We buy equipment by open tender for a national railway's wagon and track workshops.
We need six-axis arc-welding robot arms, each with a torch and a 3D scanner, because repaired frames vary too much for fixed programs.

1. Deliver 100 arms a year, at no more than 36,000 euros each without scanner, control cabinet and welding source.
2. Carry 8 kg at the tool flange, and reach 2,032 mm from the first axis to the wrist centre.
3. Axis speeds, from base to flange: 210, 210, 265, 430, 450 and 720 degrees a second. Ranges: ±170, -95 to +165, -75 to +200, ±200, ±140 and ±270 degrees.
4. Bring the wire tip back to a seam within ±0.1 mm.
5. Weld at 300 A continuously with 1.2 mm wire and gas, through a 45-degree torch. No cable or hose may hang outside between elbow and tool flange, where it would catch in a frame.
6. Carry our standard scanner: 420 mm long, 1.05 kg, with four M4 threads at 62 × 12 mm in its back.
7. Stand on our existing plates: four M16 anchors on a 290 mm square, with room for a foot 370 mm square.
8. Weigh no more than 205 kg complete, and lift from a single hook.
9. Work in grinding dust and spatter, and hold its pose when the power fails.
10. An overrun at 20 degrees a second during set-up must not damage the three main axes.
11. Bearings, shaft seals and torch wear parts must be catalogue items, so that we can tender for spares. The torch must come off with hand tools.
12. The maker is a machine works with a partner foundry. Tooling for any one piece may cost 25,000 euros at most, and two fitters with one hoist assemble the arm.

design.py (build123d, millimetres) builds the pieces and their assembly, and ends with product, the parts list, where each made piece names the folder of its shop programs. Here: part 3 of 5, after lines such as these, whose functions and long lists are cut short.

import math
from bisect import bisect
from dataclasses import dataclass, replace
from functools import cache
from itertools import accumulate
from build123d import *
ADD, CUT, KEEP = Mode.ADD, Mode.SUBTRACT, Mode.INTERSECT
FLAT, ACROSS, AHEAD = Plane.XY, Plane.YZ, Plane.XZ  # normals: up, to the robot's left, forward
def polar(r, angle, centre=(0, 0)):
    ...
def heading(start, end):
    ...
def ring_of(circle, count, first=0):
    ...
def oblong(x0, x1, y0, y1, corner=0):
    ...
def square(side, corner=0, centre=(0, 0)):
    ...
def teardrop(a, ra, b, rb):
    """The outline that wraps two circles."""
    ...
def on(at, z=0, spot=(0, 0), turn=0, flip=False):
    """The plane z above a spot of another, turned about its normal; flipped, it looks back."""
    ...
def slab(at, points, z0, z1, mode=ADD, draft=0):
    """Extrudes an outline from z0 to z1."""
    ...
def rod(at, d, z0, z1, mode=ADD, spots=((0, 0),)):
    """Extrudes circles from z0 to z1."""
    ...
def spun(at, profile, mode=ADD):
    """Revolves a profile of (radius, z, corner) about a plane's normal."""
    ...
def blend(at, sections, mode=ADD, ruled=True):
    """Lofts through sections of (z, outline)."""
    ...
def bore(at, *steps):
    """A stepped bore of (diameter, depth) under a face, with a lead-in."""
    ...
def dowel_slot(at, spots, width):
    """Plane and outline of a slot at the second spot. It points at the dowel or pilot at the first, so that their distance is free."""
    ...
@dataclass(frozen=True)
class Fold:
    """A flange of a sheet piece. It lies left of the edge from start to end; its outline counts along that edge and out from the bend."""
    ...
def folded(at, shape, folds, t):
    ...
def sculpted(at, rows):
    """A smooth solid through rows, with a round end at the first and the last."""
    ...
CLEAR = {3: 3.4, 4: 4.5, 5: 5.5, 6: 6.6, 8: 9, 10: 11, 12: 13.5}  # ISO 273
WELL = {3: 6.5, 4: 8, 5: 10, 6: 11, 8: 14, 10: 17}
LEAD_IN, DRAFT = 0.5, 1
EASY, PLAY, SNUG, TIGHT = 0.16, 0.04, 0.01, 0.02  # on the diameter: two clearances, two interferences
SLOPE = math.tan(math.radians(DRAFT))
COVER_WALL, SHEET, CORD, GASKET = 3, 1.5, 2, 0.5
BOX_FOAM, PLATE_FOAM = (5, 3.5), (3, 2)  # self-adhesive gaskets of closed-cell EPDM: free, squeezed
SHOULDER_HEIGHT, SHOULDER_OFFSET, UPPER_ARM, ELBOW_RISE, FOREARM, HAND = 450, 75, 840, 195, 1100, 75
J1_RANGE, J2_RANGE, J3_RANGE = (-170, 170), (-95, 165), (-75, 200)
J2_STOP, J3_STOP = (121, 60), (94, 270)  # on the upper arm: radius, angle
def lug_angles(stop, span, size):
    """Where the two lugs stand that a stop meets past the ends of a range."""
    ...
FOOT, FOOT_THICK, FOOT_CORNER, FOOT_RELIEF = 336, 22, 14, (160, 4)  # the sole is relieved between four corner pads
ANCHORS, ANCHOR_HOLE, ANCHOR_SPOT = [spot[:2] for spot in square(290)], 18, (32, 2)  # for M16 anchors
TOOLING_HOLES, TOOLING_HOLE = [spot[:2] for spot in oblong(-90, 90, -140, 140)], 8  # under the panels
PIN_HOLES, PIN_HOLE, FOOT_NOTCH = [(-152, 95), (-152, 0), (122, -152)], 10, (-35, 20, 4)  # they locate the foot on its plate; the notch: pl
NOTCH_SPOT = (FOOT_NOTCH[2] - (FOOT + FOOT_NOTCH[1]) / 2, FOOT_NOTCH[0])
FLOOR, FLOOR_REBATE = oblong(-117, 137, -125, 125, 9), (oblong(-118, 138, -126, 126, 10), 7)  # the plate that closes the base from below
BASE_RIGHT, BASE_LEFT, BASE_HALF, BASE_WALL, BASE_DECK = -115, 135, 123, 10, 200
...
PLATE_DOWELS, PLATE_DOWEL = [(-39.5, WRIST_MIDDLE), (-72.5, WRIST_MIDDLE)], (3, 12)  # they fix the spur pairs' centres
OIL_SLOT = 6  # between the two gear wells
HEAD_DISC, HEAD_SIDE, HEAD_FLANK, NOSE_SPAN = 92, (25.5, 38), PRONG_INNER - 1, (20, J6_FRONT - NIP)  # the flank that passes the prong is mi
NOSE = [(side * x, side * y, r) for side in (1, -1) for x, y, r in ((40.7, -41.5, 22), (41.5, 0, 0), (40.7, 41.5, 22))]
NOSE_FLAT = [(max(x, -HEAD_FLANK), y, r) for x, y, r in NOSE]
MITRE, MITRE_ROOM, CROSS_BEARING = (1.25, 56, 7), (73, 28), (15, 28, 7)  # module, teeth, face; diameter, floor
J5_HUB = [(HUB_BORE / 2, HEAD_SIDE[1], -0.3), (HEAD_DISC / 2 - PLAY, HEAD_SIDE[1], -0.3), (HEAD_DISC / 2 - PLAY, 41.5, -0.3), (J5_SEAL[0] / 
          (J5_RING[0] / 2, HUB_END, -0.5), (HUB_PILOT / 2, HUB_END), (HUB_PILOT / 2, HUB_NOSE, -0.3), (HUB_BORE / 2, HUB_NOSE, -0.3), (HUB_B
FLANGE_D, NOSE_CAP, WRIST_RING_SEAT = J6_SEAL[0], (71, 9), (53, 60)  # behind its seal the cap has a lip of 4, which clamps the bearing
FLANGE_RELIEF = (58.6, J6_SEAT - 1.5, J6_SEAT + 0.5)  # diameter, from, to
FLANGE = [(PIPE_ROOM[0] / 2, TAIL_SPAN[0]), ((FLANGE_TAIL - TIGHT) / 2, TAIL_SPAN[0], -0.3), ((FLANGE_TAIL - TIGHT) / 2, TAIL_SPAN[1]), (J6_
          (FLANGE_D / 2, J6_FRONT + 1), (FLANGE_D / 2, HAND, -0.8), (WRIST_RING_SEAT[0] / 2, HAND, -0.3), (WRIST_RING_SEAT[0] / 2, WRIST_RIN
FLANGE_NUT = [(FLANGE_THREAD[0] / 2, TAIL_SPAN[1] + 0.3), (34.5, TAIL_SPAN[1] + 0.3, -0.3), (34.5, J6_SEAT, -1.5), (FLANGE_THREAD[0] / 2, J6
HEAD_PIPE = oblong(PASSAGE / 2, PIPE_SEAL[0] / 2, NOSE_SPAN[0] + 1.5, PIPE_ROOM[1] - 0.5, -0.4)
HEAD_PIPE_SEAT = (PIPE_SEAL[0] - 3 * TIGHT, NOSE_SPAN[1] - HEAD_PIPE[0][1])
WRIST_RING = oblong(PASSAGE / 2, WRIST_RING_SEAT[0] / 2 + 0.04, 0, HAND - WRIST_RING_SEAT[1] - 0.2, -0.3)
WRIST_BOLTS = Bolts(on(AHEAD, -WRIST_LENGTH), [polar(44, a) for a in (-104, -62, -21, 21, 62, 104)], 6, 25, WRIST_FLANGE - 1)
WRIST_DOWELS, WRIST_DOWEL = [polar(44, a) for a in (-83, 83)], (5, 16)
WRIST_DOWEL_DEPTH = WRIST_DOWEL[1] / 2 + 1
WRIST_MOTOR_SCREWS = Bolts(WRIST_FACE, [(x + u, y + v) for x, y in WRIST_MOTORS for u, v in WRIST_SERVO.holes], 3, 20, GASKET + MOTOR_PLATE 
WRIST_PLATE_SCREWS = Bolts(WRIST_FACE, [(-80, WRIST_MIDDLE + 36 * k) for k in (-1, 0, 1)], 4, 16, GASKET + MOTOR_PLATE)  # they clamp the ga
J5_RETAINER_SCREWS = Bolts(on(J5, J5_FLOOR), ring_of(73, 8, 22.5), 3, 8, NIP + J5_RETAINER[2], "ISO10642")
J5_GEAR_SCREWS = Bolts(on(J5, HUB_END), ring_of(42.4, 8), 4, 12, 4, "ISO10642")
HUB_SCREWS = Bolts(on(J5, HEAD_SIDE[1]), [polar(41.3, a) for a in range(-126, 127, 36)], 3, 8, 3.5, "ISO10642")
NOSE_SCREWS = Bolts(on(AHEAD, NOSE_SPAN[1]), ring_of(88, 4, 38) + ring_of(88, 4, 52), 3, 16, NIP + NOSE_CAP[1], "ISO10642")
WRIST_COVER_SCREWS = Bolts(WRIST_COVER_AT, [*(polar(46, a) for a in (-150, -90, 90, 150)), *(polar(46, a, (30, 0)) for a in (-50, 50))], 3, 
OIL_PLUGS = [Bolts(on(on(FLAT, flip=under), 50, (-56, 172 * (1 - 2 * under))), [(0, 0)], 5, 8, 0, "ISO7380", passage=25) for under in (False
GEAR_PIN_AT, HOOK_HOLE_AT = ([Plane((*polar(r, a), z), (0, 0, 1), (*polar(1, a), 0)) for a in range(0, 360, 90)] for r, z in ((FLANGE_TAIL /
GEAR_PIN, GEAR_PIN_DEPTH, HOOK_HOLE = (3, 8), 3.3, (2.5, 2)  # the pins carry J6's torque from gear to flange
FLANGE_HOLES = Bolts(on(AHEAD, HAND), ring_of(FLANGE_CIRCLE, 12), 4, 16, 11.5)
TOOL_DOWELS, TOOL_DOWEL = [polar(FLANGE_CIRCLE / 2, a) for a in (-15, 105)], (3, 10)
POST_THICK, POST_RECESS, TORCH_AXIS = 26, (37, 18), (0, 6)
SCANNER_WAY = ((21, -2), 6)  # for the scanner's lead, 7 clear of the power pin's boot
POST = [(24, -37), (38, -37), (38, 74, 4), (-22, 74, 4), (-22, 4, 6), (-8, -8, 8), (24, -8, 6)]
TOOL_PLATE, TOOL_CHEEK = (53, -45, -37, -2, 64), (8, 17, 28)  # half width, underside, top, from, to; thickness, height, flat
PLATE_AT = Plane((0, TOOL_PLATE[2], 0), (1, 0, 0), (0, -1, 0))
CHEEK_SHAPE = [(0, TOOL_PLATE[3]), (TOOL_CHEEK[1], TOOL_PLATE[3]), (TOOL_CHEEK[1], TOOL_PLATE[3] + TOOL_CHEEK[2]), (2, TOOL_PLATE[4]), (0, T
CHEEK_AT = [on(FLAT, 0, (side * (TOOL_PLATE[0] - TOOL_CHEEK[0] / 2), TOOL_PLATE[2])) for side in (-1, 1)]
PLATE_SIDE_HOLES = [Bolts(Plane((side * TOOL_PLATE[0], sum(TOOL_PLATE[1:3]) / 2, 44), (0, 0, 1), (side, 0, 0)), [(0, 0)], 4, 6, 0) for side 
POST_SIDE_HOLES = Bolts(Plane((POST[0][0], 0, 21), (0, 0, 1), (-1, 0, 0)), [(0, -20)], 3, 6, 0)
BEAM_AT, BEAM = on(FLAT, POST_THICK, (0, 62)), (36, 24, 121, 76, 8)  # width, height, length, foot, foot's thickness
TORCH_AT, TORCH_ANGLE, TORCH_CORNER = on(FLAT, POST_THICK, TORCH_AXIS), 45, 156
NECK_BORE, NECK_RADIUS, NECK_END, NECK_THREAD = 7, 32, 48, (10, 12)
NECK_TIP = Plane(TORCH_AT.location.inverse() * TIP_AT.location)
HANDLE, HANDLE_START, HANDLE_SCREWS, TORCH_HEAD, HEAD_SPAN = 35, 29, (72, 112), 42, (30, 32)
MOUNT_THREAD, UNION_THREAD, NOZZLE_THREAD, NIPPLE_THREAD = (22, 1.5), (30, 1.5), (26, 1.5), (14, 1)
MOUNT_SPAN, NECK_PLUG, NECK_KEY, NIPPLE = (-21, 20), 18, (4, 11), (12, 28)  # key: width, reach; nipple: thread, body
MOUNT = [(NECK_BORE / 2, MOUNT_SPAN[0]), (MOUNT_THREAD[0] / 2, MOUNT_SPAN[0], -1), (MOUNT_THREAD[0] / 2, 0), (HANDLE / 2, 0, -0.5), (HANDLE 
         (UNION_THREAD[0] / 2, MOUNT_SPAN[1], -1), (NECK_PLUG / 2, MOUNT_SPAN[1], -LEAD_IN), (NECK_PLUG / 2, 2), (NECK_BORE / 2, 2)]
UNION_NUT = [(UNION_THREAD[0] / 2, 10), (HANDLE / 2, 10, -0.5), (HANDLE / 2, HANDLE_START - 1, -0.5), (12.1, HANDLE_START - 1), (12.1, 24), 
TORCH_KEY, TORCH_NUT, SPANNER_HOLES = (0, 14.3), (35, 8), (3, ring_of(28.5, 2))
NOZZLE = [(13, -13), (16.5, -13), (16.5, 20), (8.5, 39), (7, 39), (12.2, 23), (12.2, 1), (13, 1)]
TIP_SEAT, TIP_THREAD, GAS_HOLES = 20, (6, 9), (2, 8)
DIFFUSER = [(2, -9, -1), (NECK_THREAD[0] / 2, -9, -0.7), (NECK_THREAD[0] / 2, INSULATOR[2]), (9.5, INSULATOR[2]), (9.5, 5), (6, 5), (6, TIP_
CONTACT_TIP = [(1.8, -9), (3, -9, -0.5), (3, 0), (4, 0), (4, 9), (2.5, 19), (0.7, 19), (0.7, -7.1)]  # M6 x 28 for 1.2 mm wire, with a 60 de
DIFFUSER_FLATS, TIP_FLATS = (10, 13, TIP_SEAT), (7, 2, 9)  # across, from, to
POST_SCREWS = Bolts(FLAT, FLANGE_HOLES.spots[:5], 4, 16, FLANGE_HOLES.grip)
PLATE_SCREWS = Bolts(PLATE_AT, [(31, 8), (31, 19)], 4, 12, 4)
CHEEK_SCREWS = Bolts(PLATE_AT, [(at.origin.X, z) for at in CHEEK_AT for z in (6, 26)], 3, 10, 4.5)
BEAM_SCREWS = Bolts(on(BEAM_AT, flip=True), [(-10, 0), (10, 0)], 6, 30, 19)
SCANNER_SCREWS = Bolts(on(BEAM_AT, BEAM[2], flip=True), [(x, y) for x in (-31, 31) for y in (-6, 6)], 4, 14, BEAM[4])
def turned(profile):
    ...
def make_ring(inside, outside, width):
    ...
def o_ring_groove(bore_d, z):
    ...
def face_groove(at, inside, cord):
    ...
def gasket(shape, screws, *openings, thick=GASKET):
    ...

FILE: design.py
def make_wrist_cover_gasket():
    return gasket(WRIST_COVER, WRIST_COVER_SCREWS.seen_from(WRIST_COVER_AT), square(J5_ROOM, J5_ROOM / 2))


# ---------------------------------------------------------------- base

def gear_case(radii, inset=0):
    return teardrop((0, 0), radii[0] - inset, LOBE, radii[1] - inset)


@cache
def base_skin(stock=(0, 0)):
    """Stock at the floor and at the neck drafts the three walls that are milled square."""
    with BuildPart() as skin:
        spun(FLAT, BASE_PROFILE)
        for (width, top), side in ((BROW, 1), (LINTEL, 1), (J1_STOP_PAD, -1)):
            slab(AHEAD, [(-width / 2 - 2, BASE_DECK), (width / 2 + 2, BASE_DECK), (width / 2, top, 4), (-width / 2, top, 4)], 0, side * FOOT / 2)
        blend(FLAT, [(z, oblong(BASE_RIGHT, BASE_LEFT + more, -BASE_HALF - more, BASE_HALF + more)) for z, more in zip((0, NECK_TOP + 1), stock)], KEEP)
        slab(FLAT, square(FOOT, FOOT_CORNER), 0, FOOT_THICK, draft=DRAFT)
        slab(GEAR_COVER, gear_case(CASE_RIM), -82, 0)
        rod(FLAT, NECK - 4, NECK_TOP, NECK_TOP + 40, CUT)
        for side in (-1, 1):  # lugs for the panels' ears
            slab(AHEAD, [(-PANEL_HALF - EAR[2] - 2, 0), (BASE_RIGHT + 1, 0), (BASE_RIGHT + 1, EAR[1] + 2), (-PANEL_HALF - EAR[2] - 2, EAR[1] + 2, 5)], side * (BASE_HALF - 18), side * BASE_HALF)
    return skin.part


@cache
def base_room():
    with BuildPart() as room:
        slab(FLAT, oblong(BASE_RIGHT + BASE_WALL, BASE_LEFT - BASE_WALL, BASE_WALL - BASE_HALF, BASE_HALF - BASE_WALL, 3), -10, J1_FLOOR[0] - 2)
        rod(on(ACROSS, 0, J1_AXIS), J1_BOSS[0], CASE_FACE, J1_BOSS[2], CUT)
        spun(FLAT, [(0, 0), (PAN_BORE / 2 - 3, 0), (PAN_BORE / 2 - 3, J1_FLOOR[1]), (J1_ROOM / 2, J1_FLOOR[1], 8), (J1_ROOM / 2, 232), (J1_MOUTH / 2, 246), (J1_MOUTH / 2, NECK_TOP + 10), (0, NECK_TOP + 10)])
        rod(on(ACROSS, 0, J1_AXIS), J1_BOSS[0], CASE_FACE, J1_BOSS[1], CUT)
        slab(J1_MOTOR, MOTOR_PAD[0], 0, MOTOR_PAD[1] - CASE_FACE, CUT)
        slab(HATCH_AT, square(HATCH_OPENING, 10), -BASE_WALL - 5, 10)
        slab(AHEAD, oblong(*REAR_OPENING, 12), -BASE_HALF - 10, 0)
    return room.part


@cache
def gear_room(stock=0):
    r, width, start, sweep, depth = CASE_POCKET
    with BuildPart() as room:
        with BuildSketch(on(GEAR_COVER, -depth)):
            with BuildLine(mode=Mode.PRIVATE) as middle:
                CenterArc((0, 0), r, start, sweep)
            SlotArc(middle.wire(), width)
        extrude(amount=depth + stock)
    return room.part

def make_base():
    with BuildPart() as base:
        add(base_skin())
        add([base_room(), gear_room()], mode=CUT)
        for turn in (0, 90):
            slab(on(FLAT, turn=turn), oblong(-FOOT, FOOT, -FOOT_RELIEF[0] / 2, FOOT_RELIEF[0] / 2), 0, FOOT_RELIEF[1], CUT)
        rod(FLAT, ANCHOR_HOLE, 0, FOOT_THICK, CUT, ANCHORS)
        rod(FLAT, ANCHOR_SPOT[0], FOOT_THICK - ANCHOR_SPOT[1], FOOT_THICK, CUT, ANCHORS)
        rod(FLAT, TOOLING_HOLE, 0, FOOT_THICK, CUT, TOOLING_HOLES)
        rod(FLAT, PIN_HOLE, 0, FOOT_THICK, CUT, PIN_HOLES)
        rod(FLAT, FOOT_NOTCH[1], 0, FOOT_THICK, CUT, [NOTCH_SPOT])
        slab(FLAT, FLOOR_REBATE[0], 0, FLOOR_REBATE[1], CUT)
        rod(LUG_HOLE.at, LUG_SPOT, 0, 1, CUT)
        rod(BROW_HOLES.at, BROW_SPOT, 0, 5, CUT, BROW_HOLES.spots)
        bore(on(FLAT, NECK_TOP), J1_RING_SEAT)
        rod(PAN_AT, 2 * PAN[1][0] + 4, -10, 0, CUT)
        bore(on(PAN_AT, flip=True), (PAN_BORE, J1_FLOOR[1] - J1_FLOOR[0] + 1))
        bore(J1_RETAINER_AT, *J1_BORE)
        rod(IDLER_AT, IDLER_DOWEL[0] - SNUG, -IDLER_DOWEL[1] / 2, 0, CUT, IDLER_DOWELS)
        bore(J1_STOP_SCREWS.at, *J1_STOP_BORE)
        spun(J1_MOTOR, MOTOR_BORE, CUT)
        rod(FRONT, LEAD_HOLE[1], -BASE_WALL - 1, 0, CUT, [LEAD_HOLE[0]])
        for screws in (J1_RING_BOLTS, PAN_SCREWS, J1_MOTOR_SCREWS, J1_RETAINER_SCREWS, GEAR_COVER_BOLTS, GEAR_COVER_SCREWS, HATCH_SCREWS, PANEL_SCREWS, BOX_SCREWS, HOLDER_SCREWS, EARTH_SCREW,
                       J1_STOP_SCREWS, J1_PORTS, IDLER_SCREWS, FLOOR_SCREWS, BROW_HOLES, LUG_HOLE):
            screws.tapped()
    return base.part


def gear_cover_body(sections, dome):
    with BuildPart() as solid:
        blend(FLAT, [(z, gear_case(radii)) for z, radii in sections])
        spun(FLAT, dome)
    return solid.part


def gear_cover_skin():
    bolts = GEAR_COVER_BOLTS.seen_from(GEAR_COVER_AT)
    with BuildPart() as skin:
        add(gear_cover_body(GEAR_COVER_OUTSIDE, GEAR_COVER_DOME))
        for spot in bolts.spots:
            boss(on(bolts.at, bolts.grip, spot), GEAR_COVER_RIB, bolts.grip - GASKET, RIB_DRAFT)
        for port in (GEAR_COVER_DRAIN, *GEAR_COVER_PORTS):
            boss(port.seen_from(GEAR_COVER_AT).at, 2 * port.d, 2.6 * port.d)
    return skin.part


def gear_cover_room():
    with BuildPart() as room:
        add(gear_cover_body(GEAR_COVER_INSIDE, GEAR_COVER_VAULT))
        slab(on(FLAT, 0, LOBE, -CASE_LEAN), COVER_SUMP[0], 0, COVER_SUMP[1], draft=DRAFT)
    return room.part


def make_gear_cover():
    with BuildPart() as cover:
        add(gear_cover_skin())
        add(gear_cover_room(), mode=CUT)
        for screws in (GEAR_COVER_BOLTS, GEAR_COVER_SCREWS):
            screws.seen_from(GEAR_COVER_AT).cleared(GEAR_COVER_OUTSIDE[-1][0])
        for port in (GEAR_COVER_DRAIN, *GEAR_COVER_PORTS):
            port.seen_from(GEAR_COVER_AT).tapped()
    return cover.part


def box_rim(depth, height, lean, slope):
    """How high the underside and the top of a box lie at its rim, over the foot of its face."""
    bend, (lean, slope) = 2 * SHEET, map(math.radians, (lean, slope))
    run = depth - BOX_FOAM[1] - bend * math.cos(lean) + height * math.sin(lean)
    return bend * (math.sin(lean) - 1), height * math.cos(lean) + bend * (math.sin(lean) + 1 / math.cos(slope)) + run * math.tan(slope)


def box_sheet(depth, height, lean, slope):
    """Face and four flanges of a box that closes against a gasket on the base's wall; an ear on each side sets the squeeze.
    Its corners are welded shut and dressed; the beads are left off."""
    bend, half, rim, lap = 2 * SHEET, PANEL_HALF - 2 * SHEET, depth - BOX_FOAM[1], SHEET - 0.2
    sin, cos, fall = math.sin(math.radians(lean)), math.cos(math.radians(lean)), math.radians(slope)
    spot = lambda up, inward: (up * cos - inward * sin, up * sin + inward * cos - bend)
    (under, over), low, high = box_rim(depth, height, lean, slope), EAR[0] - PANEL_FOOT, EAR[1] - PANEL_FOOT
    bottom = rim - bend * cos
    top = (bottom + height * sin + 1.5 * SHEET * math.sin(fall)) / math.cos(fall)
    side = [(-bend / cos, 0), (height + bend / math.cos(fall - math.radians(lean)), 0), spot(over, rim), spot(high, rim), spot(high, depth - bend), spot(low, depth - bend), spot(low, rim), spot(under, rim)]
    other = [(height - x, y) for x, y in side]
    ear = [(0, 0), (high - low, 0), (high - low, EAR[2], 4), (0, EAR[2], 4)]
    return oblong(-half, half, 0, height), (Fold((half, 0), (-half, 0), 90 - lean, oblong(-lap, 2 * half + lap, 0, bottom)),
                                            Fold((-half, height), (half, height), 90 + lean - slope, oblong(-lap, 2 * half + lap, 0, top)),
                                            Fold((-half, 0), (-half, height), 90, side, (Fold(side[5], side[4], -90, ear),)),
                                            Fold((half, height), (half, 0), 90, other, (Fold(other[4], other[5], -90, ear),)))


def make_front_panel():
    with BuildPart() as panel:
        folded(FLAT, *box_sheet(*PANEL), SHEET)
        PANEL_SCREWS.seen_from(PANEL_AT).cleared()
    return panel.part


def make_connector_box():
    with BuildPart() as box:
        folded(FLAT, *box_sheet(*BOX), SHEET)
        slab(on(FLAT, 0, MAIN_SOCKET), oblong(-MAIN_CUTOUT[0] / 2, MAIN_CUTOUT[0] / 2, -MAIN_CUTOUT[1] / 2, MAIN_CUTOUT[1] / 2, 2), 0, SHEET, CUT)
        rod(FLAT, WELD_CUTOUT, 0, SHEET, CUT, [WELD_SOCKET])
        for screws in (BOX_SCREWS, MAIN_SOCKET_SCREWS, WELD_SOCKET_SCREWS, PILLAR_SCREWS):
            screws.seen_from(BOX_AT).cleared()
    return box.part


def make_motor_hatch():
    with BuildPart() as hatch:
        slab(FLAT, square(HATCH, 12), 0, SHEET)
        HATCH_SCREWS.seen_from(HATCH_AT).cleared()
    return hatch.part


def make_floor_plate():
    with BuildPart() as plate:
        slab(FLAT, FLOOR, 0, SHEET)
        replace(FLOOR_SCREWS, at=FLAT).cleared()
    return plate.part


def make_oil_pan():
    with BuildPart() as pan:
        spun(FLAT, PAN)
        o_ring_groove(PAN_BORE, PAN_GROOVE)
        PAN_SCREWS.seen_from(PAN_AT).cleared()
    return pan.part


def make_j1_stop():
    (width, blade, tang), d = J1_STOP_BLADE, J1_BUFFER[1]
    with BuildPart() as stop:
        spun(FLAT, J1_STOP)
        for side in (-1, 1):
            for span in ((J1_STOP_TIP, J1_STOP_TIP + blade), (J1_STOP[-3][1], tang)):
                slab(FLAT, square(d, 0, (side * (width + d) / 2, 0)), *span, CUT)
    return stop.part


def j1_stop_cap_outlines():
    """The cap, and the slot for the stop's tang."""
    return [oblong(-x / 2, x / 2, -y / 2, y / 2, r) for (x, y, _), r in ((J1_STOP_CAP, 10), (J1_STOP_SLOT, 3.5))]


def make_j1_stop_cap():
    shape, slot = j1_stop_cap_outlines()
    with BuildPart() as cap:
        slab(FLAT, shape, 0, J1_STOP_CAP[2])
        slab(FLAT, slot, 0, J1_STOP_SLOT[2], CUT)
        face_groove(on(FLAT, flip=True), *J1_STOP_O_RING)
        replace(J1_STOP_SCREWS, at=FLAT).cleared()
    return cap.part


def make_cable_pipe():
    return turned(CABLE_PIPE)


def make_encoder_board():
    with BuildPart() as board:
        slab(FLAT, oblong(-BOARD[0] / 2, BOARD[0] / 2, -BOARD[1] / 2, BOARD[1] / 2), 0, BOARD[2])
        rod(FLAT, 3.2, 0, BOARD[2], CUT, BOARD_HOLES)
    return board.part


# ---------------------------------------------------------------- turret

def shoulder_outline(inset=0, top=CHEEK_RADIUS, front=CHEEK_RADIUS):
    """The section of the turret's cheek and of its cover, about J2."""
    x0, x1, y0, y1 = inset - CHEEK_RADIUS, CHEEK_REAR - J2_AXIS[0] - inset, CHEEK_FOOT - J2_AXIS[1] + inset, top - inset
    return [(x0, y0, max(18 - inset, 8)), (x1, y0, max(18 - inset, 8)), (x1, y1, 90 - inset), (x0, y1, front - inset)]


def cheek_gusset():
    """Its underside goes on from the chin's, and its top from the disc's."""
    (low, _, near, _), (high, _, far, back) = CHIN
    with BuildPart() as gusset:
        slab(FLAT, GUSSET, low, high)
        slab(ACROSS, [(near, low), (back, low), (back, high), (far, high)], CHEEK[0], 0, KEEP)
        slab(AHEAD, oblong(CHEEK[1], 0, DISC_TOP, 2 * high, ROOT_FILLET), -DISC, DISC, CUT)
    return gusset.part


@cache
def turret_skin():
    with BuildPart() as skin:
        spun(FLAT, [(0, 1), (DISC / 2, 1), (DISC / 2 - DISC_TOP * SLOPE, DISC_TOP, 3), (0, DISC_TOP)])
        blend(J2, [(CHEEK[0], shoulder_outline(1)), (CHEEK[1], shoulder_outline(*SHOULDER_COVER[0][1:]))])
        blend(FLAT, [(z, oblong(right, CHEEK[1], front, back, 8)) for z, right, front, back in CHIN])
        add(cheek_gusset())
        rod(J2, J2_BOSS, CHEEK[1], J2_MOTOR_FACE)
        for angle in lug_angles(J2_STOP, J2_RANGE, J2_LUG[0]):
            slab(on(J2, 0, polar(J2_STOP[0], angle), angle), square(J2_LUG[0], 4), CHEEK[0] + 4, J2_LUG[1])
        slab(OUTLET_AT, OUTLET_PAD, -5, 0)
    return skin.part


def make_turret():
    with BuildPart() as turret:
        add(turret_skin())
        spun(FLAT, [(0, -SPIGOT), ((J1_RING[0] - PLAY) / 2, -SPIGOT, -LEAD_IN), ((J1_RING[0] - PLAY) / 2, 0), (DISC_LAND / 2, 0), (DISC_LAND / 2, 2), (0, 2)])
        bore(on(FLAT, -SPIGOT, flip=True), (J1_SEAL[1], SPIGOT + J1_SEAL[2]), (TURRET_BORE, SPIGOT + DISC_TOP))
        rod(J2, J2_REDUCER.flange[0] + 1, CHEEK[0], J2_FACE, CUT)
        bore(J2_OUT, (J2_REDUCER.pilot[0], J2_REDUCER.back + 2))
        bore(on(J2, J2_MOTOR_FACE), (J2_SERVO.pilot, MOTOR_WALL))
        slab(TRAY_FACE, oblong(-50, 50, 0, DISC_TOP + 1), 0, 15, CUT)
        for slot in J1_DOWEL_SLOTS:
            slab(*slot, -J1_DOWEL_DEPTH, 0, CUT)
        J2_CASE_BOLTS.cleared(12)
        for screws in (TURRET_BOLTS.seen_from(Plane(TURRET)), J2_MOTOR_SCREWS, J2_PORTS, SHOULDER_COVER_SCREWS, TRAY_SCREWS, OUTLET_SCREWS, J2_PLUG, CHIN_HOLES):
            screws.tapped()
        rod(J2_PLUG.at, 12, 0, 3, CUT)
    return turret.part


def shoulder_cover_body(wall):
    sections = [(x - wall * (k > 1) * x / SHOULDER_COVER[-1][0], shoulder_outline(inset + wall, top, front)) for k, (x, inset, top, front) in enumerate(SHOULDER_COVER)]
    with BuildPart() as solid:
        blend(FLAT, sections[:2])
        blend(FLAT, sections[1:], ruled=False)
    return solid.part


def cover_form(body, screws, ways, height, wall=COVER_WALL):
    """The outside and the inside of a cover whose screws sit at the foot of drafted flutes, each open one way."""
    def wells(r, start):
        for spot, way in zip(screws.spots, ways):
            blend(on(screws.at, 0, spot, way), [(z, [(-w, -w, w), (20, -w), (20, w), (-w, w, w)]) for z, w in ((start, r), (height, r + height * SLOPE))], CUT)

    skin, room = body(0), body(wall)
    with BuildPart() as outside:
        add(skin)
        rod(screws.at, WELL[screws.d] + 1, 0, screws.grip, spots=screws.spots)
        wells(WELL[screws.d] / 2, screws.grip)
    with BuildPart() as inside:
        add(room)
        wells(WELL[screws.d] / 2 + wall, 0)
        rod(screws.at, CLEAR[screws.d], 0, screws.grip, spots=screws.spots)
    return outside.part, inside.part


def hollowed(outside, inside):
    with BuildPart() as cover:
        add(outside)
        add(inside, mode=CUT)
    return cover.part


def shoulder_cover_form():
    outside, inside = cover_form(shoulder_cover_body, SHOULDER_COVER_SCREWS.seen_from(SHOULDER_COVER_AT), (-90, -90, 50), SHOULDER_COVER[-1][0] + 1)
    half, floor = TURRET_BORE / 2 + 4, CHEEK_FOOT + 10
    end, r = OUTLET_SLOT
    with BuildPart() as notched:  # slots from the rim, over the cable pipe and behind the outlet plate
        slab(Plane(SHOULDER_COVER_AT.location.inverse() * OUTLET_AT.location), [(-CHEEK[1], r + 2), (-end, r, r - 2), (-end, -r, r - 2), (-CHEEK[1], -r - 2)], -12, 0)
        slab(Plane(SHOULDER_COVER_AT.location.inverse()), [(CHEEK[1], -half - 2), (half, -half, half - 2), (half, half, half - 2), (CHEEK[1], half + 2)], DISC_TOP, floor)
        add(inside)
    return outside, notched.part


def make_shoulder_cover():
    return hollowed(*shoulder_cover_form())


def tray_sheet():
    half, length = TRAY[0] / 2, TRAY[1]
    return [(-half, 0), (half, 0), (half, length, 12), (-half, length, 12)], (Fold((half, 0), (-half, 0), 90, [(0, 0), (2 * half, 0), (2 * half, TRAY_LEG, 4), (0, TRAY_LEG, 4)]),)


def make_cable_tray():
    with BuildPart() as tray:
        folded(FLAT, *tray_sheet(), TRAY_THICK)
        TRAY_SCREWS.seen_from(TRAY_AT).cleared()
        CLIP_SCREW.seen_from(TRAY_AT).tapped()
    return tray.part


def make_outlet_plate():
    with BuildPart() as plate:
        slab(FLAT, OUTLET, 0, OUTLET_THICK)
        rod(FLAT, WAY, 0, OUTLET_THICK, CUT, [HARNESS_WAY, SUPPLY_WAY])
        OUTLET_SCREWS.seen_from(OUTLET_AT).cleared()
    return plate.part


# ---------------------------------------------------------------- upper arm

def boss(at, d, depth, draft=4):
    """A drafted boss under a face."""
    spun(at, [(0, 0), (d / 2, 0), (d / 2 + depth * math.tan(math.radians(draft)), -depth), (0, -depth)])


@cache
def arm_skin():
    with BuildPart() as skin:
        add(sculpted(ARM_PARTING, ARM_ROWS))
        for height, d, face, _ in ARM_HUBS:
            boss(on(ACROSS, face, (0, height)), d, 15 if height else 10)
        for spot, d, face in ARM_NIPPLES:
            boss(on(ACROSS, face, spot, flip=True), d, 20, 8)
        for spot in CORE_HOLES:
            boss(on(ACROSS, CORE_FACE, spot), CORE_HOLE + 14, 12, 20)
        for at in STOP_AT:
            boss(at, STOP_BOSS, 18)
        for at in STAND_OFF_AT:
            width, height = STAND_OFF_PAD
            blend(at, [(0, oblong(-width / 2, width / 2, -height / 2, height / 2, 5)), (-32, oblong(-width / 2 - 4, width / 2, -height / 2 - 3, height / 2 + 3, 5))])
    return skin.part


@cache
def arm_room():
    with BuildPart() as room:
        add(sculpted(ARM_PARTING, [(x, y0 + ARM_WALL + 1, y1 - ARM_WALL - 1, inner + ARM_WALL, outer - ARM_WALL) for x, y0, y1, inner, outer in ARM_ROWS]))
        for (height, d, face, back), hole in zip(ARM_HUBS, HUB_CORES):
            spun(on(ACROSS, 0, (0, height)), [(0, back), (0.35 * d, back), (0.72 * d, face), (0.72 * d, face + 20), (0, face + 20)], CUT)
            rod(ACROSS, hole, back - 2, face + 20, spots=[(0, height)])
        for at in STAND_OFF_AT:
            slab(at, oblong(-9, 30, -19, 19, 5), -18, 0, CUT)
        for at in STOP_AT:
            rod(at, STOP_BOSS, -STOP_ROOT, 0, CUT)
        rod(ACROSS, CORE_HOLE - 5, ARM_SIDE, CORE_FACE + 10, spots=CORE_HOLES)
    return room.part


def make_upper_arm():
    with BuildPart() as arm:
        add(arm_skin())
        add(arm_room(), mode=CUT)
        for (height, d, face, back), unit, bolts, sweep in zip(ARM_HUBS, (J2_REDUCER, J3_REDUCER), (J2_ARM_BOLTS, J3_ARM_BOLTS), (TURRET_SWEEP, J3_HUB)):
            hub = on(ACROSS, face, (0, height))
            rod(hub, sweep, 0, 15, CUT)
            bore(hub, (unit.output[0], HUB_RECESS))
            replace(bolts, at=on(hub, -HUB_RECESS), through=face - HUB_RECESS - back).tapped()
        for slot in J2_DOWEL_SLOTS:
            slab(*slot, -J2_DOWEL_DEPTH, 0, CUT)
        for spot in CORE_HOLES:
            bore(on(ACROSS, CORE_FACE, spot), (CORE_HOLE, 20))
        for at in STOP_AT:
            bore(at, STOP_SEAT)
        for screw in (*ARM_PORTS, *STOP_SCREWS):
            screw.tapped()
        for at in STAND_OFF_AT:
            slab(at, oblong(-15, 15, -23, 23, 5), 0, 3, CUT)
            replace(STAND_OFF_SCREWS, at=at).tapped()
    return arm.part


def make_stand_off():
    start, end, depth, height = STAND_OFF
    with BuildPart() as block:
        slab(AHEAD, [(start, 0, 4), (end, 0, 4), (end, depth), (start, depth)], -height / 2, height / 2)
        for x, d in zip(STAND_OFF_SEATS, (HARNESS, SUPPLY)):  # each cable is laid in an open seat, and the cap squeezes it
            r = d / 2 + 0.2
            slab(AHEAD, oblong(x - r, x + r, depth + SQUEEZE - d, depth + d, r), -height / 2, height / 2, CUT)
        STAND_OFF_SCREWS.cleared()
    return block.part


def make_stand_off_cap():
    start, end, _, height = STAND_OFF
    with BuildPart() as cap:
        slab(FLAT, oblong(start, end, -height / 2, height / 2, 3), 0, STAND_OFF_CAP)
        STAND_OFF_SCREWS.cleared()
    return cap.part


def make_stop():
    return turned(STOP)


# ---------------------------------------------------------------- elbow housing

@cache
def elbow_skin():
    end, lower, upper, depth = LOBE_SIZE
    width, start, stop, height = TOP_PAD
    with BuildPart() as skin:
        slab(ACROSS, ELBOW_PROFILE, *ELBOW_SIDES)
        slab(ACROSS, LEFT_RIB_EDGE, 0, ELBOW_SIDES[1], CUT)
        spun(DRUM_AT, [(0, 0), (DRUM / 2, 0), (DRUM / 2, 96, 90), (DRUM_NOSE / 2, DRUM_LENGTH), (0, DRUM_LENGTH)])
        slab(DRUM_AT, oblong(-THROAT[0] / 2, THROAT[0] / 2, 88 - ELBOW_RISE, 0, 5), 0, THROAT[1])
        blend(on(FLAT, ELBOW_RISE, (0, -DRUM_REAR)), [(height - 26, oblong(-width / 2 - 16, width / 2 + 16, -stop - 12, -1, 6)), (height, oblong(-width / 2, width / 2, -stop, -start, 6))])
        slab(LOBE_AT, [(lower, -depth / 2), (upper, -depth / 2), (upper, depth / 2, 10), (lower, depth / 2, 10)], 0, end)
        slab(LOBE_AT, J4_BOX, end, J4_BOX_TOP)
        boss(LIFTING_HOLE.at, *LIFTING_BOSS)
        for angle in lug_angles(J3_STOP, J3_RANGE, J3_LUG[0]):
            slab(on(ACROSS, 0, polar(J3_STOP[0], angle), angle), square(J3_LUG[0], 4), ELBOW_SIDES[0] + J3_LUG[0], J3_LUG[1])
    return skin.part


@cache
def elbow_room():
    with BuildPart() as room:
        slab(ACROSS, CHANNEL, ELBOW_SIDES[0] + ELBOW_RIB, ELBOW_SIDES[1] - ELBOW_RIB)
        rod(ACROSS, J3_HUB - 1, ELBOW_SIDES[0], J3_MOTOR_FACE, CUT)
        slab(J4_COVER_AT, oblong(LOBE_SIZE[1], 0, -LOBE_SIZE[3] / 2, LOBE_SIZE[3] / 2), -J4_COVER_SCREWS.depth - 4, 0, CUT)
    return room.part

def make_elbow_housing():
    with BuildPart() as housing:
        add(elbow_skin())
        add(elbow_room(), mode=CUT)
        slab(ACROSS, square(*J3_POCKET), J3_MOTOR_FACE, ELBOW_SIDES[1], CUT)
        bore(J3_OUT, (J3_REDUCER.pilot[0], J3_REDUCER.back + 2))
        bore(on(ACROSS, J3_MOTOR_FACE), (J3_SERVO.pilot, MOTOR_WALL))
        bore(on(DRUM_AT, flip=True), (CHAMBER_BORE, CHAMBER - 1), (J4_MIDDLE_SEAL[1], CHAMBER + J4_MIDDLE_SEAL[2]), (J4_RING[1] + PLAY, J4_SEAT), (J4_SHOULDER, DRUM_LENGTH))
        bore(on(DRUM_AT, DRUM_LENGTH), J4_FRONT_SEAL[1:])
        slab(LOBE_AT, J4_ROOM, J4_FLOOR, J4_BOX_TOP, CUT)
        bore(J4_RETAINER_SCREWS.at, *J4_BORE)
        rod(J4_PLATE_AT, J4_DOWEL[0] - TIGHT, -J4_DOWEL[1] / 2, 0, CUT, J4_DOWELS)
        rod(ACROSS, INLET_HOLE, ELBOW_SIDES[0], ELBOW_SIDES[0] + ELBOW_RIB, CUT, [INLET])
        rod(J3_COVER_AT, J3_LEAD_WAY[1], -ELBOW_RIB, 0, CUT, [J3_LEAD_WAY[0]])
        rod(J4_COVER_AT, J4_LEAD_WAY[1], -J4_LEAD_WAY[2], ELBOW_RIB, CUT, [J4_LEAD_WAY[0]])
        rod(FLAT, CHAMBER_WAY[1], 90, 116, CUT, [CHAMBER_WAY[0]])
        rod(FLAT, SHELF_WAY[1], CHANNEL[1][1], SHELF, CUT, [SHELF_WAY[0]])
        JUNCTION_SCREWS.cleared()
        for screws in (J3_CASE_BOLTS, J3_MOTOR_SCREWS, J3_COVER_SCREWS, J4_RING_BOLTS, REAR_COVER_SCREWS, J4_RETAINER_SCREWS, J4_PLATE_SCREWS, J4_COVER_SCREWS, FEEDER_SCREWS, HOOD_SCREWS, PAD_HOLES, LIFTING_HOLE, *J3_PORTS, *J4_PORTS):
            screws.tapped()
    return housing.part


def inset(points, by):
    """An anticlockwise outline, drawn in on every side."""
    moved = []
    for k, (x, y, *size) in enumerate(points):
        back, ahead = ((Vector(*points[i % len(points)][:2]) - Vector(x, y)).normalized() for i in (k - 1, k + 1))
        shift = (back + ahead) * (by / ahead.cross(back).Z)
        moved.append((x + shift.X, y + shift.Y, max(size[0] - by, 1) if size and size[0] else 0))
    return moved


def j3_cover_body(wall):
    with BuildPart() as solid:
        slab(FLAT, inset(J3_COVER, wall), 0, J3_COVER_LENGTH - wall, draft=DRAFT)
        fillet(solid.edges().group_by(Axis.Z)[-1], 5 - wall)
    return solid.part


def j3_cover_form():
    return cover_form(j3_cover_body, J3_COVER_SCREWS.seen_from(J3_COVER_AT), (90, 90, -90), J3_COVER_LENGTH + 1)


def make_j3_motor_cover():
    return hollowed(*j3_cover_form())


def j4_cover_body(wall):
    half, height = LOBE_SIZE[3] / 2 - wall, J4_COVER[2][1]
    with BuildPart() as solid:
        slab(AHEAD, [(x, y * (k > 1), r) for k, (x, y, r) in enumerate(inset(J4_COVER, wall))], -half - 1, half + 1)
        slab(ACROSS, [(-half, 0), (half, 0), (half - height * SLOPE, height), (height * SLOPE - half, height)], -height, height, KEEP)
        sides = solid.faces().sort_by(Axis.Y)
        fillet([edge for face in (sides[0], sides[-1]) for edge in face.edges() if edge.center().Z > 1], 10 - wall)
    return solid.part


def j4_cover_form():
    outside, inside = cover_form(j4_cover_body, J4_COVER_SCREWS.seen_from(J4_COVER_AT), (180, 0, 0), J4_COVER[2][1] + 1)
    with BuildPart() as notched:  # over the left rib
        slab(Plane(J4_COVER_AT.location.inverse() * J3_COVER_AT.location), oblong(LEFT_RIB_EDGE[1][0], -DRUM_REAR + 5, SHELF - 12, SHELF + 20), -ELBOW_RIB, 1)
        add(inside)
    return outside, notched.part


def make_j4_motor_cover():
    return hollowed(*j4_cover_form())


def make_j4_motor_plate():
    with BuildPart() as plate:
        slab(FLAT, J4_BOX, GASKET, GASKET + J4_PLATE)
        bore(on(FLAT, GASKET + J4_PLATE, J4_MOTOR_AXIS), (J4_SERVO.pilot, J4_PLATE))
        rod(FLAT, J4_DOWEL[0], 0, GASKET + J4_PLATE, CUT, J4_DOWELS[:1])
        slab(*dowel_slot(FLAT, J4_DOWELS, J4_DOWEL[0]), 0, GASKET + J4_PLATE, CUT)
        J4_PLATE_SCREWS.seen_from(J4_PLATE_AT).cleared()
        J4_MOTOR_SCREWS.seen_from(J4_PLATE_AT).tapped()
    return plate.part


def make_j4_sleeve():
    with BuildPart() as sleeve:
        spun(FLAT, SLEEVE)
        rod(FLAT, SLEEVE_WAY, CHAMBER, SLEEVE_FACE + SPIGOT, CUT, SLEEVE_WAYS)
        screws = SLEEVE_SCREWS.seen_from(DRUM_AT).under_seals()
        screws.cleared(SLEEVE_FACE - CHAMBER - screws.grip)
    return sleeve.part


def make_cable_hood():
    (start, end), (width, thick, foot) = HOOD_SPAN, HOOD_FOOT
    right, left = HOOD[0][0], HOOD[1][0]
    with BuildPart() as hood:
        slab(AHEAD, HOOD, start, end)
        slab(AHEAD, oblong(right - width, left + width, 0, thick), foot, end)
        slab(AHEAD, [(x, y * (k > 1), r) for k, (x, y, r) in enumerate(inset(HOOD, HOOD_WALL))], start, end, CUT)
        slab(AHEAD, oblong(right, left, 0, thick + 2), start, foot, CUT)  # over the feeder's foot
        HOOD_SCREWS.seen_from(FEEDER_AT).cleared()
    return hood.part


def make_rear_cover():
    with BuildPart() as cover:
        spun(FLAT, REAR_COVER)
        REAR_COVER_SCREWS.seen_from(DRUM_AT).cleared()
    return cover.part


# ---------------------------------------------------------------- forearm

def bay_outline(underside, top=BAY_TOP, face=BAY_FACE):
    """Round on the left, flat toward the side cover, with draft above and below."""
    return [(face, underside + 1), (top, underside - 1, top - 1), (top, top + 1, top - 1), (face, top - 1)]


@cache
def forearm_skin():
    d, start, end = COLLAR
    with BuildPart() as skin:
        spun(FLAT, [(0, start), (d / 2, start), (d / 2, end, 2), (TUBE / 2, end + 2, 6), (TUBE / 2, BAY[0][0] + 5), (0, BAY[0][0] + 5)])
        blend(FLAT, [(BAY[0][0] - 12, bay_outline(-40, 40, -30)), *((z, bay_outline(underside)) for z, underside in BAY)])
    return skin.part


@cache
def forearm_room():
    inside, end = TUBE / 2 - TUBE_WALL, FOREARM_LENGTH - FOREARM_ENDS
    with BuildPart() as room:
        spun(FLAT, [(0, -20), (FOREARM_BORE / 2 - 2, -20), (FOREARM_BORE / 2 - 2, FOREARM_ENDS), (inside, FOREARM_ENDS + 14, 8), (inside, end, 6), (BAY_MOUTH / 2, end), (BAY_MOUTH / 2, FOREARM_LENGTH + 20), (0, FOREARM_LENGTH + 20)])
        slab(BAY_AT, oblong(BAY_ROOM[2], FOREARM_LENGTH + 20, -BAY_ROOM[1], BAY_ROOM[1], 10), BAY_FACE - BAY_ROOM[0], 10)
    return room.part


def make_forearm():
    front = on(FLAT, FOREARM_LENGTH)
    with BuildPart() as forearm:
        add(forearm_skin())
        spun(FLAT, FOREARM_SPIGOT)
        add(forearm_room(), mode=CUT)
        rod(front, WRIST_DOWEL[0] - TIGHT, -WRIST_DOWEL[1] / 2, 0, CUT, WRIST_DOWELS)
        for screws in (FOREARM_BOLTS.seen_from(FOREARM_AT), replace(WRIST_BOLTS, at=front), BAY_SCREWS):
            screws.tapped()
    return forearm.part


def side_cover_body(wall):
    shape = lambda underside, side: [(BAY_FACE + wall, underside + 1 + wall), (BAY_FACE + wall, BAY_TOP - 1 - wall), (side + 3 + wall, BAY_TOP - 6 - wall, 17 - wall), (side - 1 + wall, 0, 300), (side + 3 + wall, underside + 6 + wall, 17 - wall)]
    (start, low), (middle, _), (end, high) = BAY
    with BuildPart() as solid:
        blend(FLAT, [(start + wall, shape(low, BAY_SIDE + 5)), (middle, shape(low, BAY_SIDE - 1)), (end, shape(high, BAY_SIDE + 1))])
    return solid.part


def make_forearm_cover():
    return hollowed(*cover_form(side_cover_body, BAY_SCREWS, (90, -90, 90, -90), 32, COVER_WALL - 0.5))


def make_guide_pipe():
    return make_ring(PASSAGE, GUIDE_PIPE, J4_SEAT - PIPE_START + FOREARM_LENGTH + PIPE_SEAT - 1)


# ---------------------------------------------------------------- wrist

def ridged(at, shape, back, front):
    """A slab whose back is drafted both ways from the parting."""
    with BuildPart() as solid:
        slab(at, shape, back, front)
        slab(Plane(at.origin, at.y_dir, at.x_dir), [(0, back), (PRONG, back + PRONG * SLOPE), (PRONG, front + 2), (-PRONG, front + 2), (-PRONG, back + PRONG * SLOPE)], -WRIST_LENGTH, WRIST_LENGTH, KEEP)
    return solid.part


def prong_outline(inner, half):
    return [(inner - 1, -half, 2), (inner, 0), (inner - 1, half, 2), (1.5 - PRONG_OUTER, half, 14), (-PRONG_OUTER, 0), (1.5 - PRONG_OUTER, -half, 14)]


@cache
def wrist_skin():
    half = PRONG / 2
    with BuildPart() as skin:
        add(ridged(BACK, WRIST_RIM, WRIST_LENGTH - WRIST_FLANGE, WRIST_LENGTH))
        add(ridged(BACK, prong_outline(-PRONG_INNER - 2, half + 1), PRONG_STEP, WEB[1]))
        slab(BACK, prong_outline(WEB[0], half + 1), WEB[1], WRIST_LENGTH - WRIST_FLANGE + 2)
        add(ridged(ACROSS, [(-half, -half, half), (PRONG_STEP + 2, -half), (PRONG_STEP + 2, half), (-half, half, half)], 3 - PRONG_OUTER, -PRONG_INNER))
        slab(J5, oblong(0, WEB[1], -half, half), PRONG_INNER, PRONG_INNER + 10)
    return skin.part


def make_wrist_case():
    face, (place, _, cup, width) = J5_PINION.face, J5_PINION.needle
    with BuildPart() as case:
        add(wrist_skin())
        slab(WRIST_COVER_AT, WRIST_RECESS, 0, 20, CUT)
        rod(J5, J5_ROOM, J5_FLOOR, PRONG_OUTER, CUT)
        bore(on(J5, J5_FLOOR), (J5_RING[1], J5_FLOOR - J5_SEAT), (J5_LIP, J5_FLOOR - PRONG_INNER))
        bore(on(J5, PRONG_INNER, flip=True), J5_SEAL[1:])
        bore(WRIST_FACE, (GUIDE_PIPE + 0.2, PIPE_SEAT), (PASSAGE, WRIST_LENGTH - WEB[1] + 4))
        rod(BACK, PINION_WELL, WELL_FLOOR, WRIST_LENGTH, CUT, WRIST_SHAFTS)
        rod(BACK, GEAR_WELL, WELL_FLOOR, WRIST_LENGTH, CUT, WRIST_MOTORS)
        rod(BACK, SCREW_WELL[0], WELL_FLOOR - SCREW_WELL[1], WELL_FLOOR, CUT, WRIST_MOTORS)
        slab(on(BACK, 0, WRIST_MOTORS[0], heading(*WRIST_MOTORS)), oblong(0, math.dist(*WRIST_MOTORS), -OIL_SLOT / 2, OIL_SLOT / 2), WELL_FLOOR, WRIST_LENGTH, CUT)
        rod(BACK, RETAINER_THREAD[0], WELL_FLOOR - RETAINER_THREAD[2], WELL_FLOOR, CUT, WRIST_SHAFTS)
        for spot in WRIST_SHAFTS:
            bore(on(BACK, face, spot), *J5_PINION.housing(), (SHAFT_WAY, face - place - width), (cup - TIGHT, face - place), (WRIST_THROAT[0], face - WRIST_THROAT[1]))
        rod(WRIST_FACE, PLATE_DOWEL[0] - TIGHT, -PLATE_DOWEL[1] / 2, 0, CUT, PLATE_DOWELS)
        rod(WRIST_FACE, WRIST_DOWEL[0], -WRIST_DOWEL_DEPTH, 0, CUT, WRIST_DOWELS[:1])
        slab(*dowel_slot(WRIST_FACE, WRIST_DOWELS, WRIST_DOWEL[0]), -WRIST_DOWEL_DEPTH, 0, CUT)
        WRIST_BOLTS.cleared(3)
        for screws in (WRIST_MOTOR_SCREWS, WRIST_PLATE_SCREWS, J5_RETAINER_SCREWS, WRIST_COVER_SCREWS, *OIL_PLUGS):
            screws.tapped()
        for plug in OIL_PLUGS:
            rod(plug.at, 11, 0, 6, CUT)
    return case.part


def make_wrist_cover():
    with BuildPart() as cover:
        slab(FLAT, WRIST_COVER, 0, COVER_WALL)
        WRIST_COVER_SCREWS.seen_from(WRIST_COVER_AT).cleared()
    return cover.part


def make_wrist_motor_plate():
    with BuildPart() as plate:
        slab(FLAT, WRIST_PLATE, GASKET, GASKET + MOTOR_PLATE)
        for spot in WRIST_MOTORS:
            bore(on(FLAT, GASKET + MOTOR_PLATE, spot), (WRIST_SERVO.pilot, MOTOR_PLATE))
        rod(FLAT, PLATE_DOWEL[0], 0, GASKET + MOTOR_PLATE, CUT, PLATE_DOWELS[:1])
        slab(*dowel_slot(FLAT, PLATE_DOWELS, PLATE_DOWEL[0]), 0, GASKET + MOTOR_PLATE, CUT)
        for screws in (WRIST_MOTOR_SCREWS, WRIST_PLATE_SCREWS):
            screws.seen_from(WRIST_FACE).cleared()
    return plate.part


def make_pinion_retainer():
    with BuildPart() as ring:
        spun(FLAT, PINION_RETAINER)
        rod(FLAT, RETAINER_HOLES[0], 0, WELL_FLOOR - J5_PINION.face, CUT, RETAINER_HOLES[1])
    return ring.part


def head_skin():
    with BuildPart() as skin:
        add([ridged(J5, square(HEAD_DISC, HEAD_DISC / 2), *HEAD_SIDE), ridged(AHEAD, NOSE, *NOSE_SPAN)])
    return skin.part


def make_wrist_head():
    room, floor = MITRE_ROOM
    with BuildPart() as head:
        add(head_skin())
        slab(J5, square(2 * HAND), HEAD_FLANK, PRONG_INNER, CUT)
        rod(J5, HEAD_DISC, HEAD_SIDE[1], PRONG_INNER, CUT)
        rod(J5, room, floor, HEAD_SIDE[1], CUT)
        bore(on(AHEAD, NOSE_SPAN[1]), (J6_RING[1], NOSE_SPAN[1] - J6_SEAT), (room, NOSE_SPAN[1] - floor), HEAD_PIPE_SEAT, (PASSAGE, NOSE_SPAN[1] - NOSE_SPAN[0]))
        HUB_SCREWS.tapped()
        NOSE_SCREWS.tapped()
    return head.part


def make_nose_cap():
    with BuildPart() as cap:
        slab(FLAT, NOSE_FLAT, 0, NOSE_CAP[1])
        bore(on(FLAT, NOSE_CAP[1]), J6_SEAL[1:], NOSE_CAP)
        face_groove(on(FLAT, flip=True), *NOSE_O_RING)
        replace(NOSE_SCREWS, at=FLAT, grip=NOSE_CAP[1]).cleared()
    return cap.part


def make_j5_hub():
    with BuildPart() as hub:
        spun(FLAT, J5_HUB)
        face_groove(on(FLAT, HEAD_SIDE[1], flip=True), *HUB_O_RING)
        HUB_SCREWS.seen_from(J5).cleared()
        J5_GEAR_SCREWS.seen_from(J5).tapped()
    return hub.part


def make_flange():
    with BuildPart() as flange:
        spun(FLAT, FLANGE)
        spun(FLAT, oblong(FLANGE_RELIEF[0] / 2, FLANGE_D / 2, *FLANGE_RELIEF[1:]), CUT)
        FLANGE_HOLES.seen_from(AHEAD).tapped()
        rod(FLAT, TOOL_DOWEL[0] - TIGHT, HAND - TOOL_DOWEL[1] / 2, HAND, CUT, TOOL_DOWELS)
        for at in GEAR_PIN_AT:
            rod(at, GEAR_PIN[0] - TIGHT, -5, 0, CUT)
    return flange.part


def make_flange_nut():
    with BuildPart() as nut:
        spun(FLAT, FLANGE_NUT)
        for at in HOOK_HOLE_AT:
            rod(at, HOOK_HOLE[0], -HOOK_HOLE[1], 0, CUT)
    return nut.part


def make_head_pipe():
    return turned(HEAD_PIPE)


def make_wrist_ring():
    return turned(WRIST_RING)


# ---------------------------------------------------------------- tool bracket and torch

def make_tool_post():
    with BuildPart() as post:
        slab(FLAT, POST, 0, POST_THICK)
        rod(FLAT, POST_RECESS[0], 0, POST_RECESS[1], CUT, [TORCH_AXIS])
        rod(FLAT, SCANNER_WAY[1], 0, POST_THICK, CUT, [SCANNER_WAY[0]])
        bore(TORCH_AT, (MOUNT_THREAD[0] + 0.1, POST_THICK))
        rod(FLAT, TOOL_DOWEL[0], 0, TOOL_DOWEL[1] / 2 + 1, CUT, TOOL_DOWELS)
        rod(TORCH_AT, TOOL_DOWEL[0] - TIGHT, -TOOL_DOWEL[1] / 2, 0, CUT, [TORCH_KEY])
        POST_SCREWS.cleared(POST_THICK)
        BEAM_SCREWS.cleared(POST_THICK)
        PLATE_SCREWS.tapped()
        POST_SIDE_HOLES.tapped()
    return post.part


def make_tool_plate():
    half, under, top, start, end = TOOL_PLATE
    with BuildPart() as plate:
        slab(FLAT, oblong(-half, half, start, end), 0, top - under)
        for screws in (PLATE_SCREWS, CHEEK_SCREWS):
            screws.seen_from(PLATE_AT).cleared(top - under)
        for hole in PLATE_SIDE_HOLES:
            hole.seen_from(PLATE_AT).tapped()
    return plate.part


def make_tool_cheek():
    with BuildPart() as cheek:
        slab(ACROSS, CHEEK_SHAPE, -TOOL_CHEEK[0] / 2, TOOL_CHEEK[0] / 2)
        CHEEK_SCREWS.seen_from(CHEEK_AT[0]).tapped()
    return cheek.part


def beam_outlines():
    """The scanner beam from above, and the window that lightens it."""
    width, _, length, foot, thick = BEAM
    side = [(width / 2, 0), (width / 2, length - thick, 7), (foot / 2, length - thick), (foot / 2, length)]
    return side + [(-x, *rest) for x, *rest in side[::-1]], oblong(5 - width / 2, width / 2 - 5, 22, length - 12, 7)


def make_scanner_beam():
    shape, window = beam_outlines()
    with BuildPart() as beam:
        slab(AHEAD, shape, -BEAM[1] / 2, BEAM[1] / 2)
        slab(AHEAD, window, -BEAM[1] / 2, BEAM[1] / 2, CUT)
        BEAM_SCREWS.seen_from(BEAM_AT).tapped()
        SCANNER_SCREWS.seen_from(BEAM_AT).cleared()
    return beam.part


def along_neck(d, before, after, mode=ADD):
    """Sweeps a circle along the torch's centre line, from before its corner to after it."""
    leg = NECK_RADIUS * math.tan(math.radians(TORCH_ANGLE / 2))
    with BuildSketch(FLAT.offset(TORCH_CORNER - leg)) as sketch:
        Circle(d / 2)
    rod(FLAT, d, TORCH_CORNER - before, TORCH_CORNER - leg, mode)
    revolve(sketch.sketch, Axis((0, -NECK_RADIUS, TORCH_CORNER - leg), (1, 0, 0)), TORCH_ANGLE, mode=mode)
    rod(Plane(Pos(0, 0, TORCH_CORNER) * Rot(TORCH_ANGLE, 0, 0)), d, leg, after, mode)

def make_torch_neck():
    """Conductor, insulation and outer tube are drawn as one."""
    plug, seat, waist = (NECK_PLUG - PLAY) / 2, MOUNT_SPAN[1], TORCH_CORNER - HEAD_SPAN[0]
    with BuildPart() as neck:
        along_neck(TORCH_HEAD, HEAD_SPAN[0] - 8, HEAD_SPAN[1])
        spun(FLAT, [(0, 2.5), (plug, 2.5, -1), (plug, seat), (14, seat), (14, UNION_NUT[-1][1]), (12, UNION_NUT[-1][1]), (12, HANDLE_START), (HANDLE / 2, HANDLE_START, -0.5),
                    (HANDLE / 2, waist - 4, -1), (HANDLE / 2 - 2, waist - 4), (HANDLE / 2 - 2, waist), (TORCH_HEAD / 2 - 0.5, waist + 8), (0, waist + 8)])
        slab(FLAT, oblong(0, NECK_KEY[1] - 0.3, (PLAY - NECK_KEY[0]) / 2, (NECK_KEY[0] - PLAY) / 2), seat - 8, seat)
        rod(NECK_TIP, 2 * NOZZLE[1][0], HEAD_SPAN[1] - NECK_END, NOZZLE[0][1])
        rod(NECK_TIP, NOZZLE_THREAD[0], NOZZLE[0][1], 0)
        along_neck(NECK_BORE, TORCH_CORNER, NECK_END, CUT)
        rod(NECK_TIP, NECK_THREAD[0], -NECK_THREAD[1], 0, CUT)
        for side in (-1, 1):  # the jacket's sunk screws
            rod(ACROSS, 4, side * (HANDLE / 2 - 1.5), side * HANDLE, CUT, [(0, z) for z in HANDLE_SCREWS])
    return neck.part


def make_union_nut():
    with BuildPart() as nut:
        spun(FLAT, UNION_NUT)
        rod(FLAT, 5, UNION_NUT[0][1] + 4, HANDLE_START, CUT, ring_of(HANDLE + 3, 12))
    return nut.part


def make_torch_mount():
    with BuildPart() as mount:
        spun(FLAT, MOUNT)
        slab(FLAT, oblong(0, NECK_KEY[1], -NECK_KEY[0] / 2, NECK_KEY[0] / 2), MOUNT_SPAN[1] - 9, MOUNT_SPAN[1], CUT)
        rod(on(FLAT, MOUNT_SPAN[0]), NIPPLE_THREAD[0], 0, NIPPLE[0] + 2, CUT)
        rod(FLAT, TOOL_DOWEL[0], 0, TOOL_DOWEL[1] / 2 + 1, CUT, [TORCH_KEY])
    return mount.part


def make_torch_nut():
    with BuildPart() as nut:
        spun(FLAT, [(MOUNT_THREAD[0] / 2, 0), (TORCH_NUT[0] / 2, 0, -0.3), (TORCH_NUT[0] / 2, TORCH_NUT[1], -0.3), (MOUNT_THREAD[0] / 2, TORCH_NUT[1])])
        rod(FLAT, SPANNER_HOLES[0], 0, TORCH_NUT[1], CUT, SPANNER_HOLES[1])
    return nut.part


def spanner_flats(across, start, end):
    for side in (-1, 1):
        slab(FLAT, square(across, 0, (side * across, 0)), start, end, CUT)


def make_gas_nozzle():
    return turned(NOZZLE)


def make_gas_diffuser():
    with BuildPart() as diffuser:
        spun(FLAT, DIFFUSER)
        spanner_flats(*DIFFUSER_FLATS)
        for side in (ACROSS, AHEAD):
            rod(side, GAS_HOLES[0], -7, 7, CUT, [(0, GAS_HOLES[1])])
    return diffuser.part


def make_contact_tip():
    with BuildPart() as tip:
        spun(FLAT, CONTACT_TIP)
        spanner_flats(*TIP_FLATS)
    return tip.part


# ---------------------------------------------------------------- assembly

def put(link, at, piece):
    return link * at.location * piece


def way(link, at):
    return Plane(link * at.location).z_dir


BASE, LIMB = Pos(), ELBOW * FOREARM_AT.location
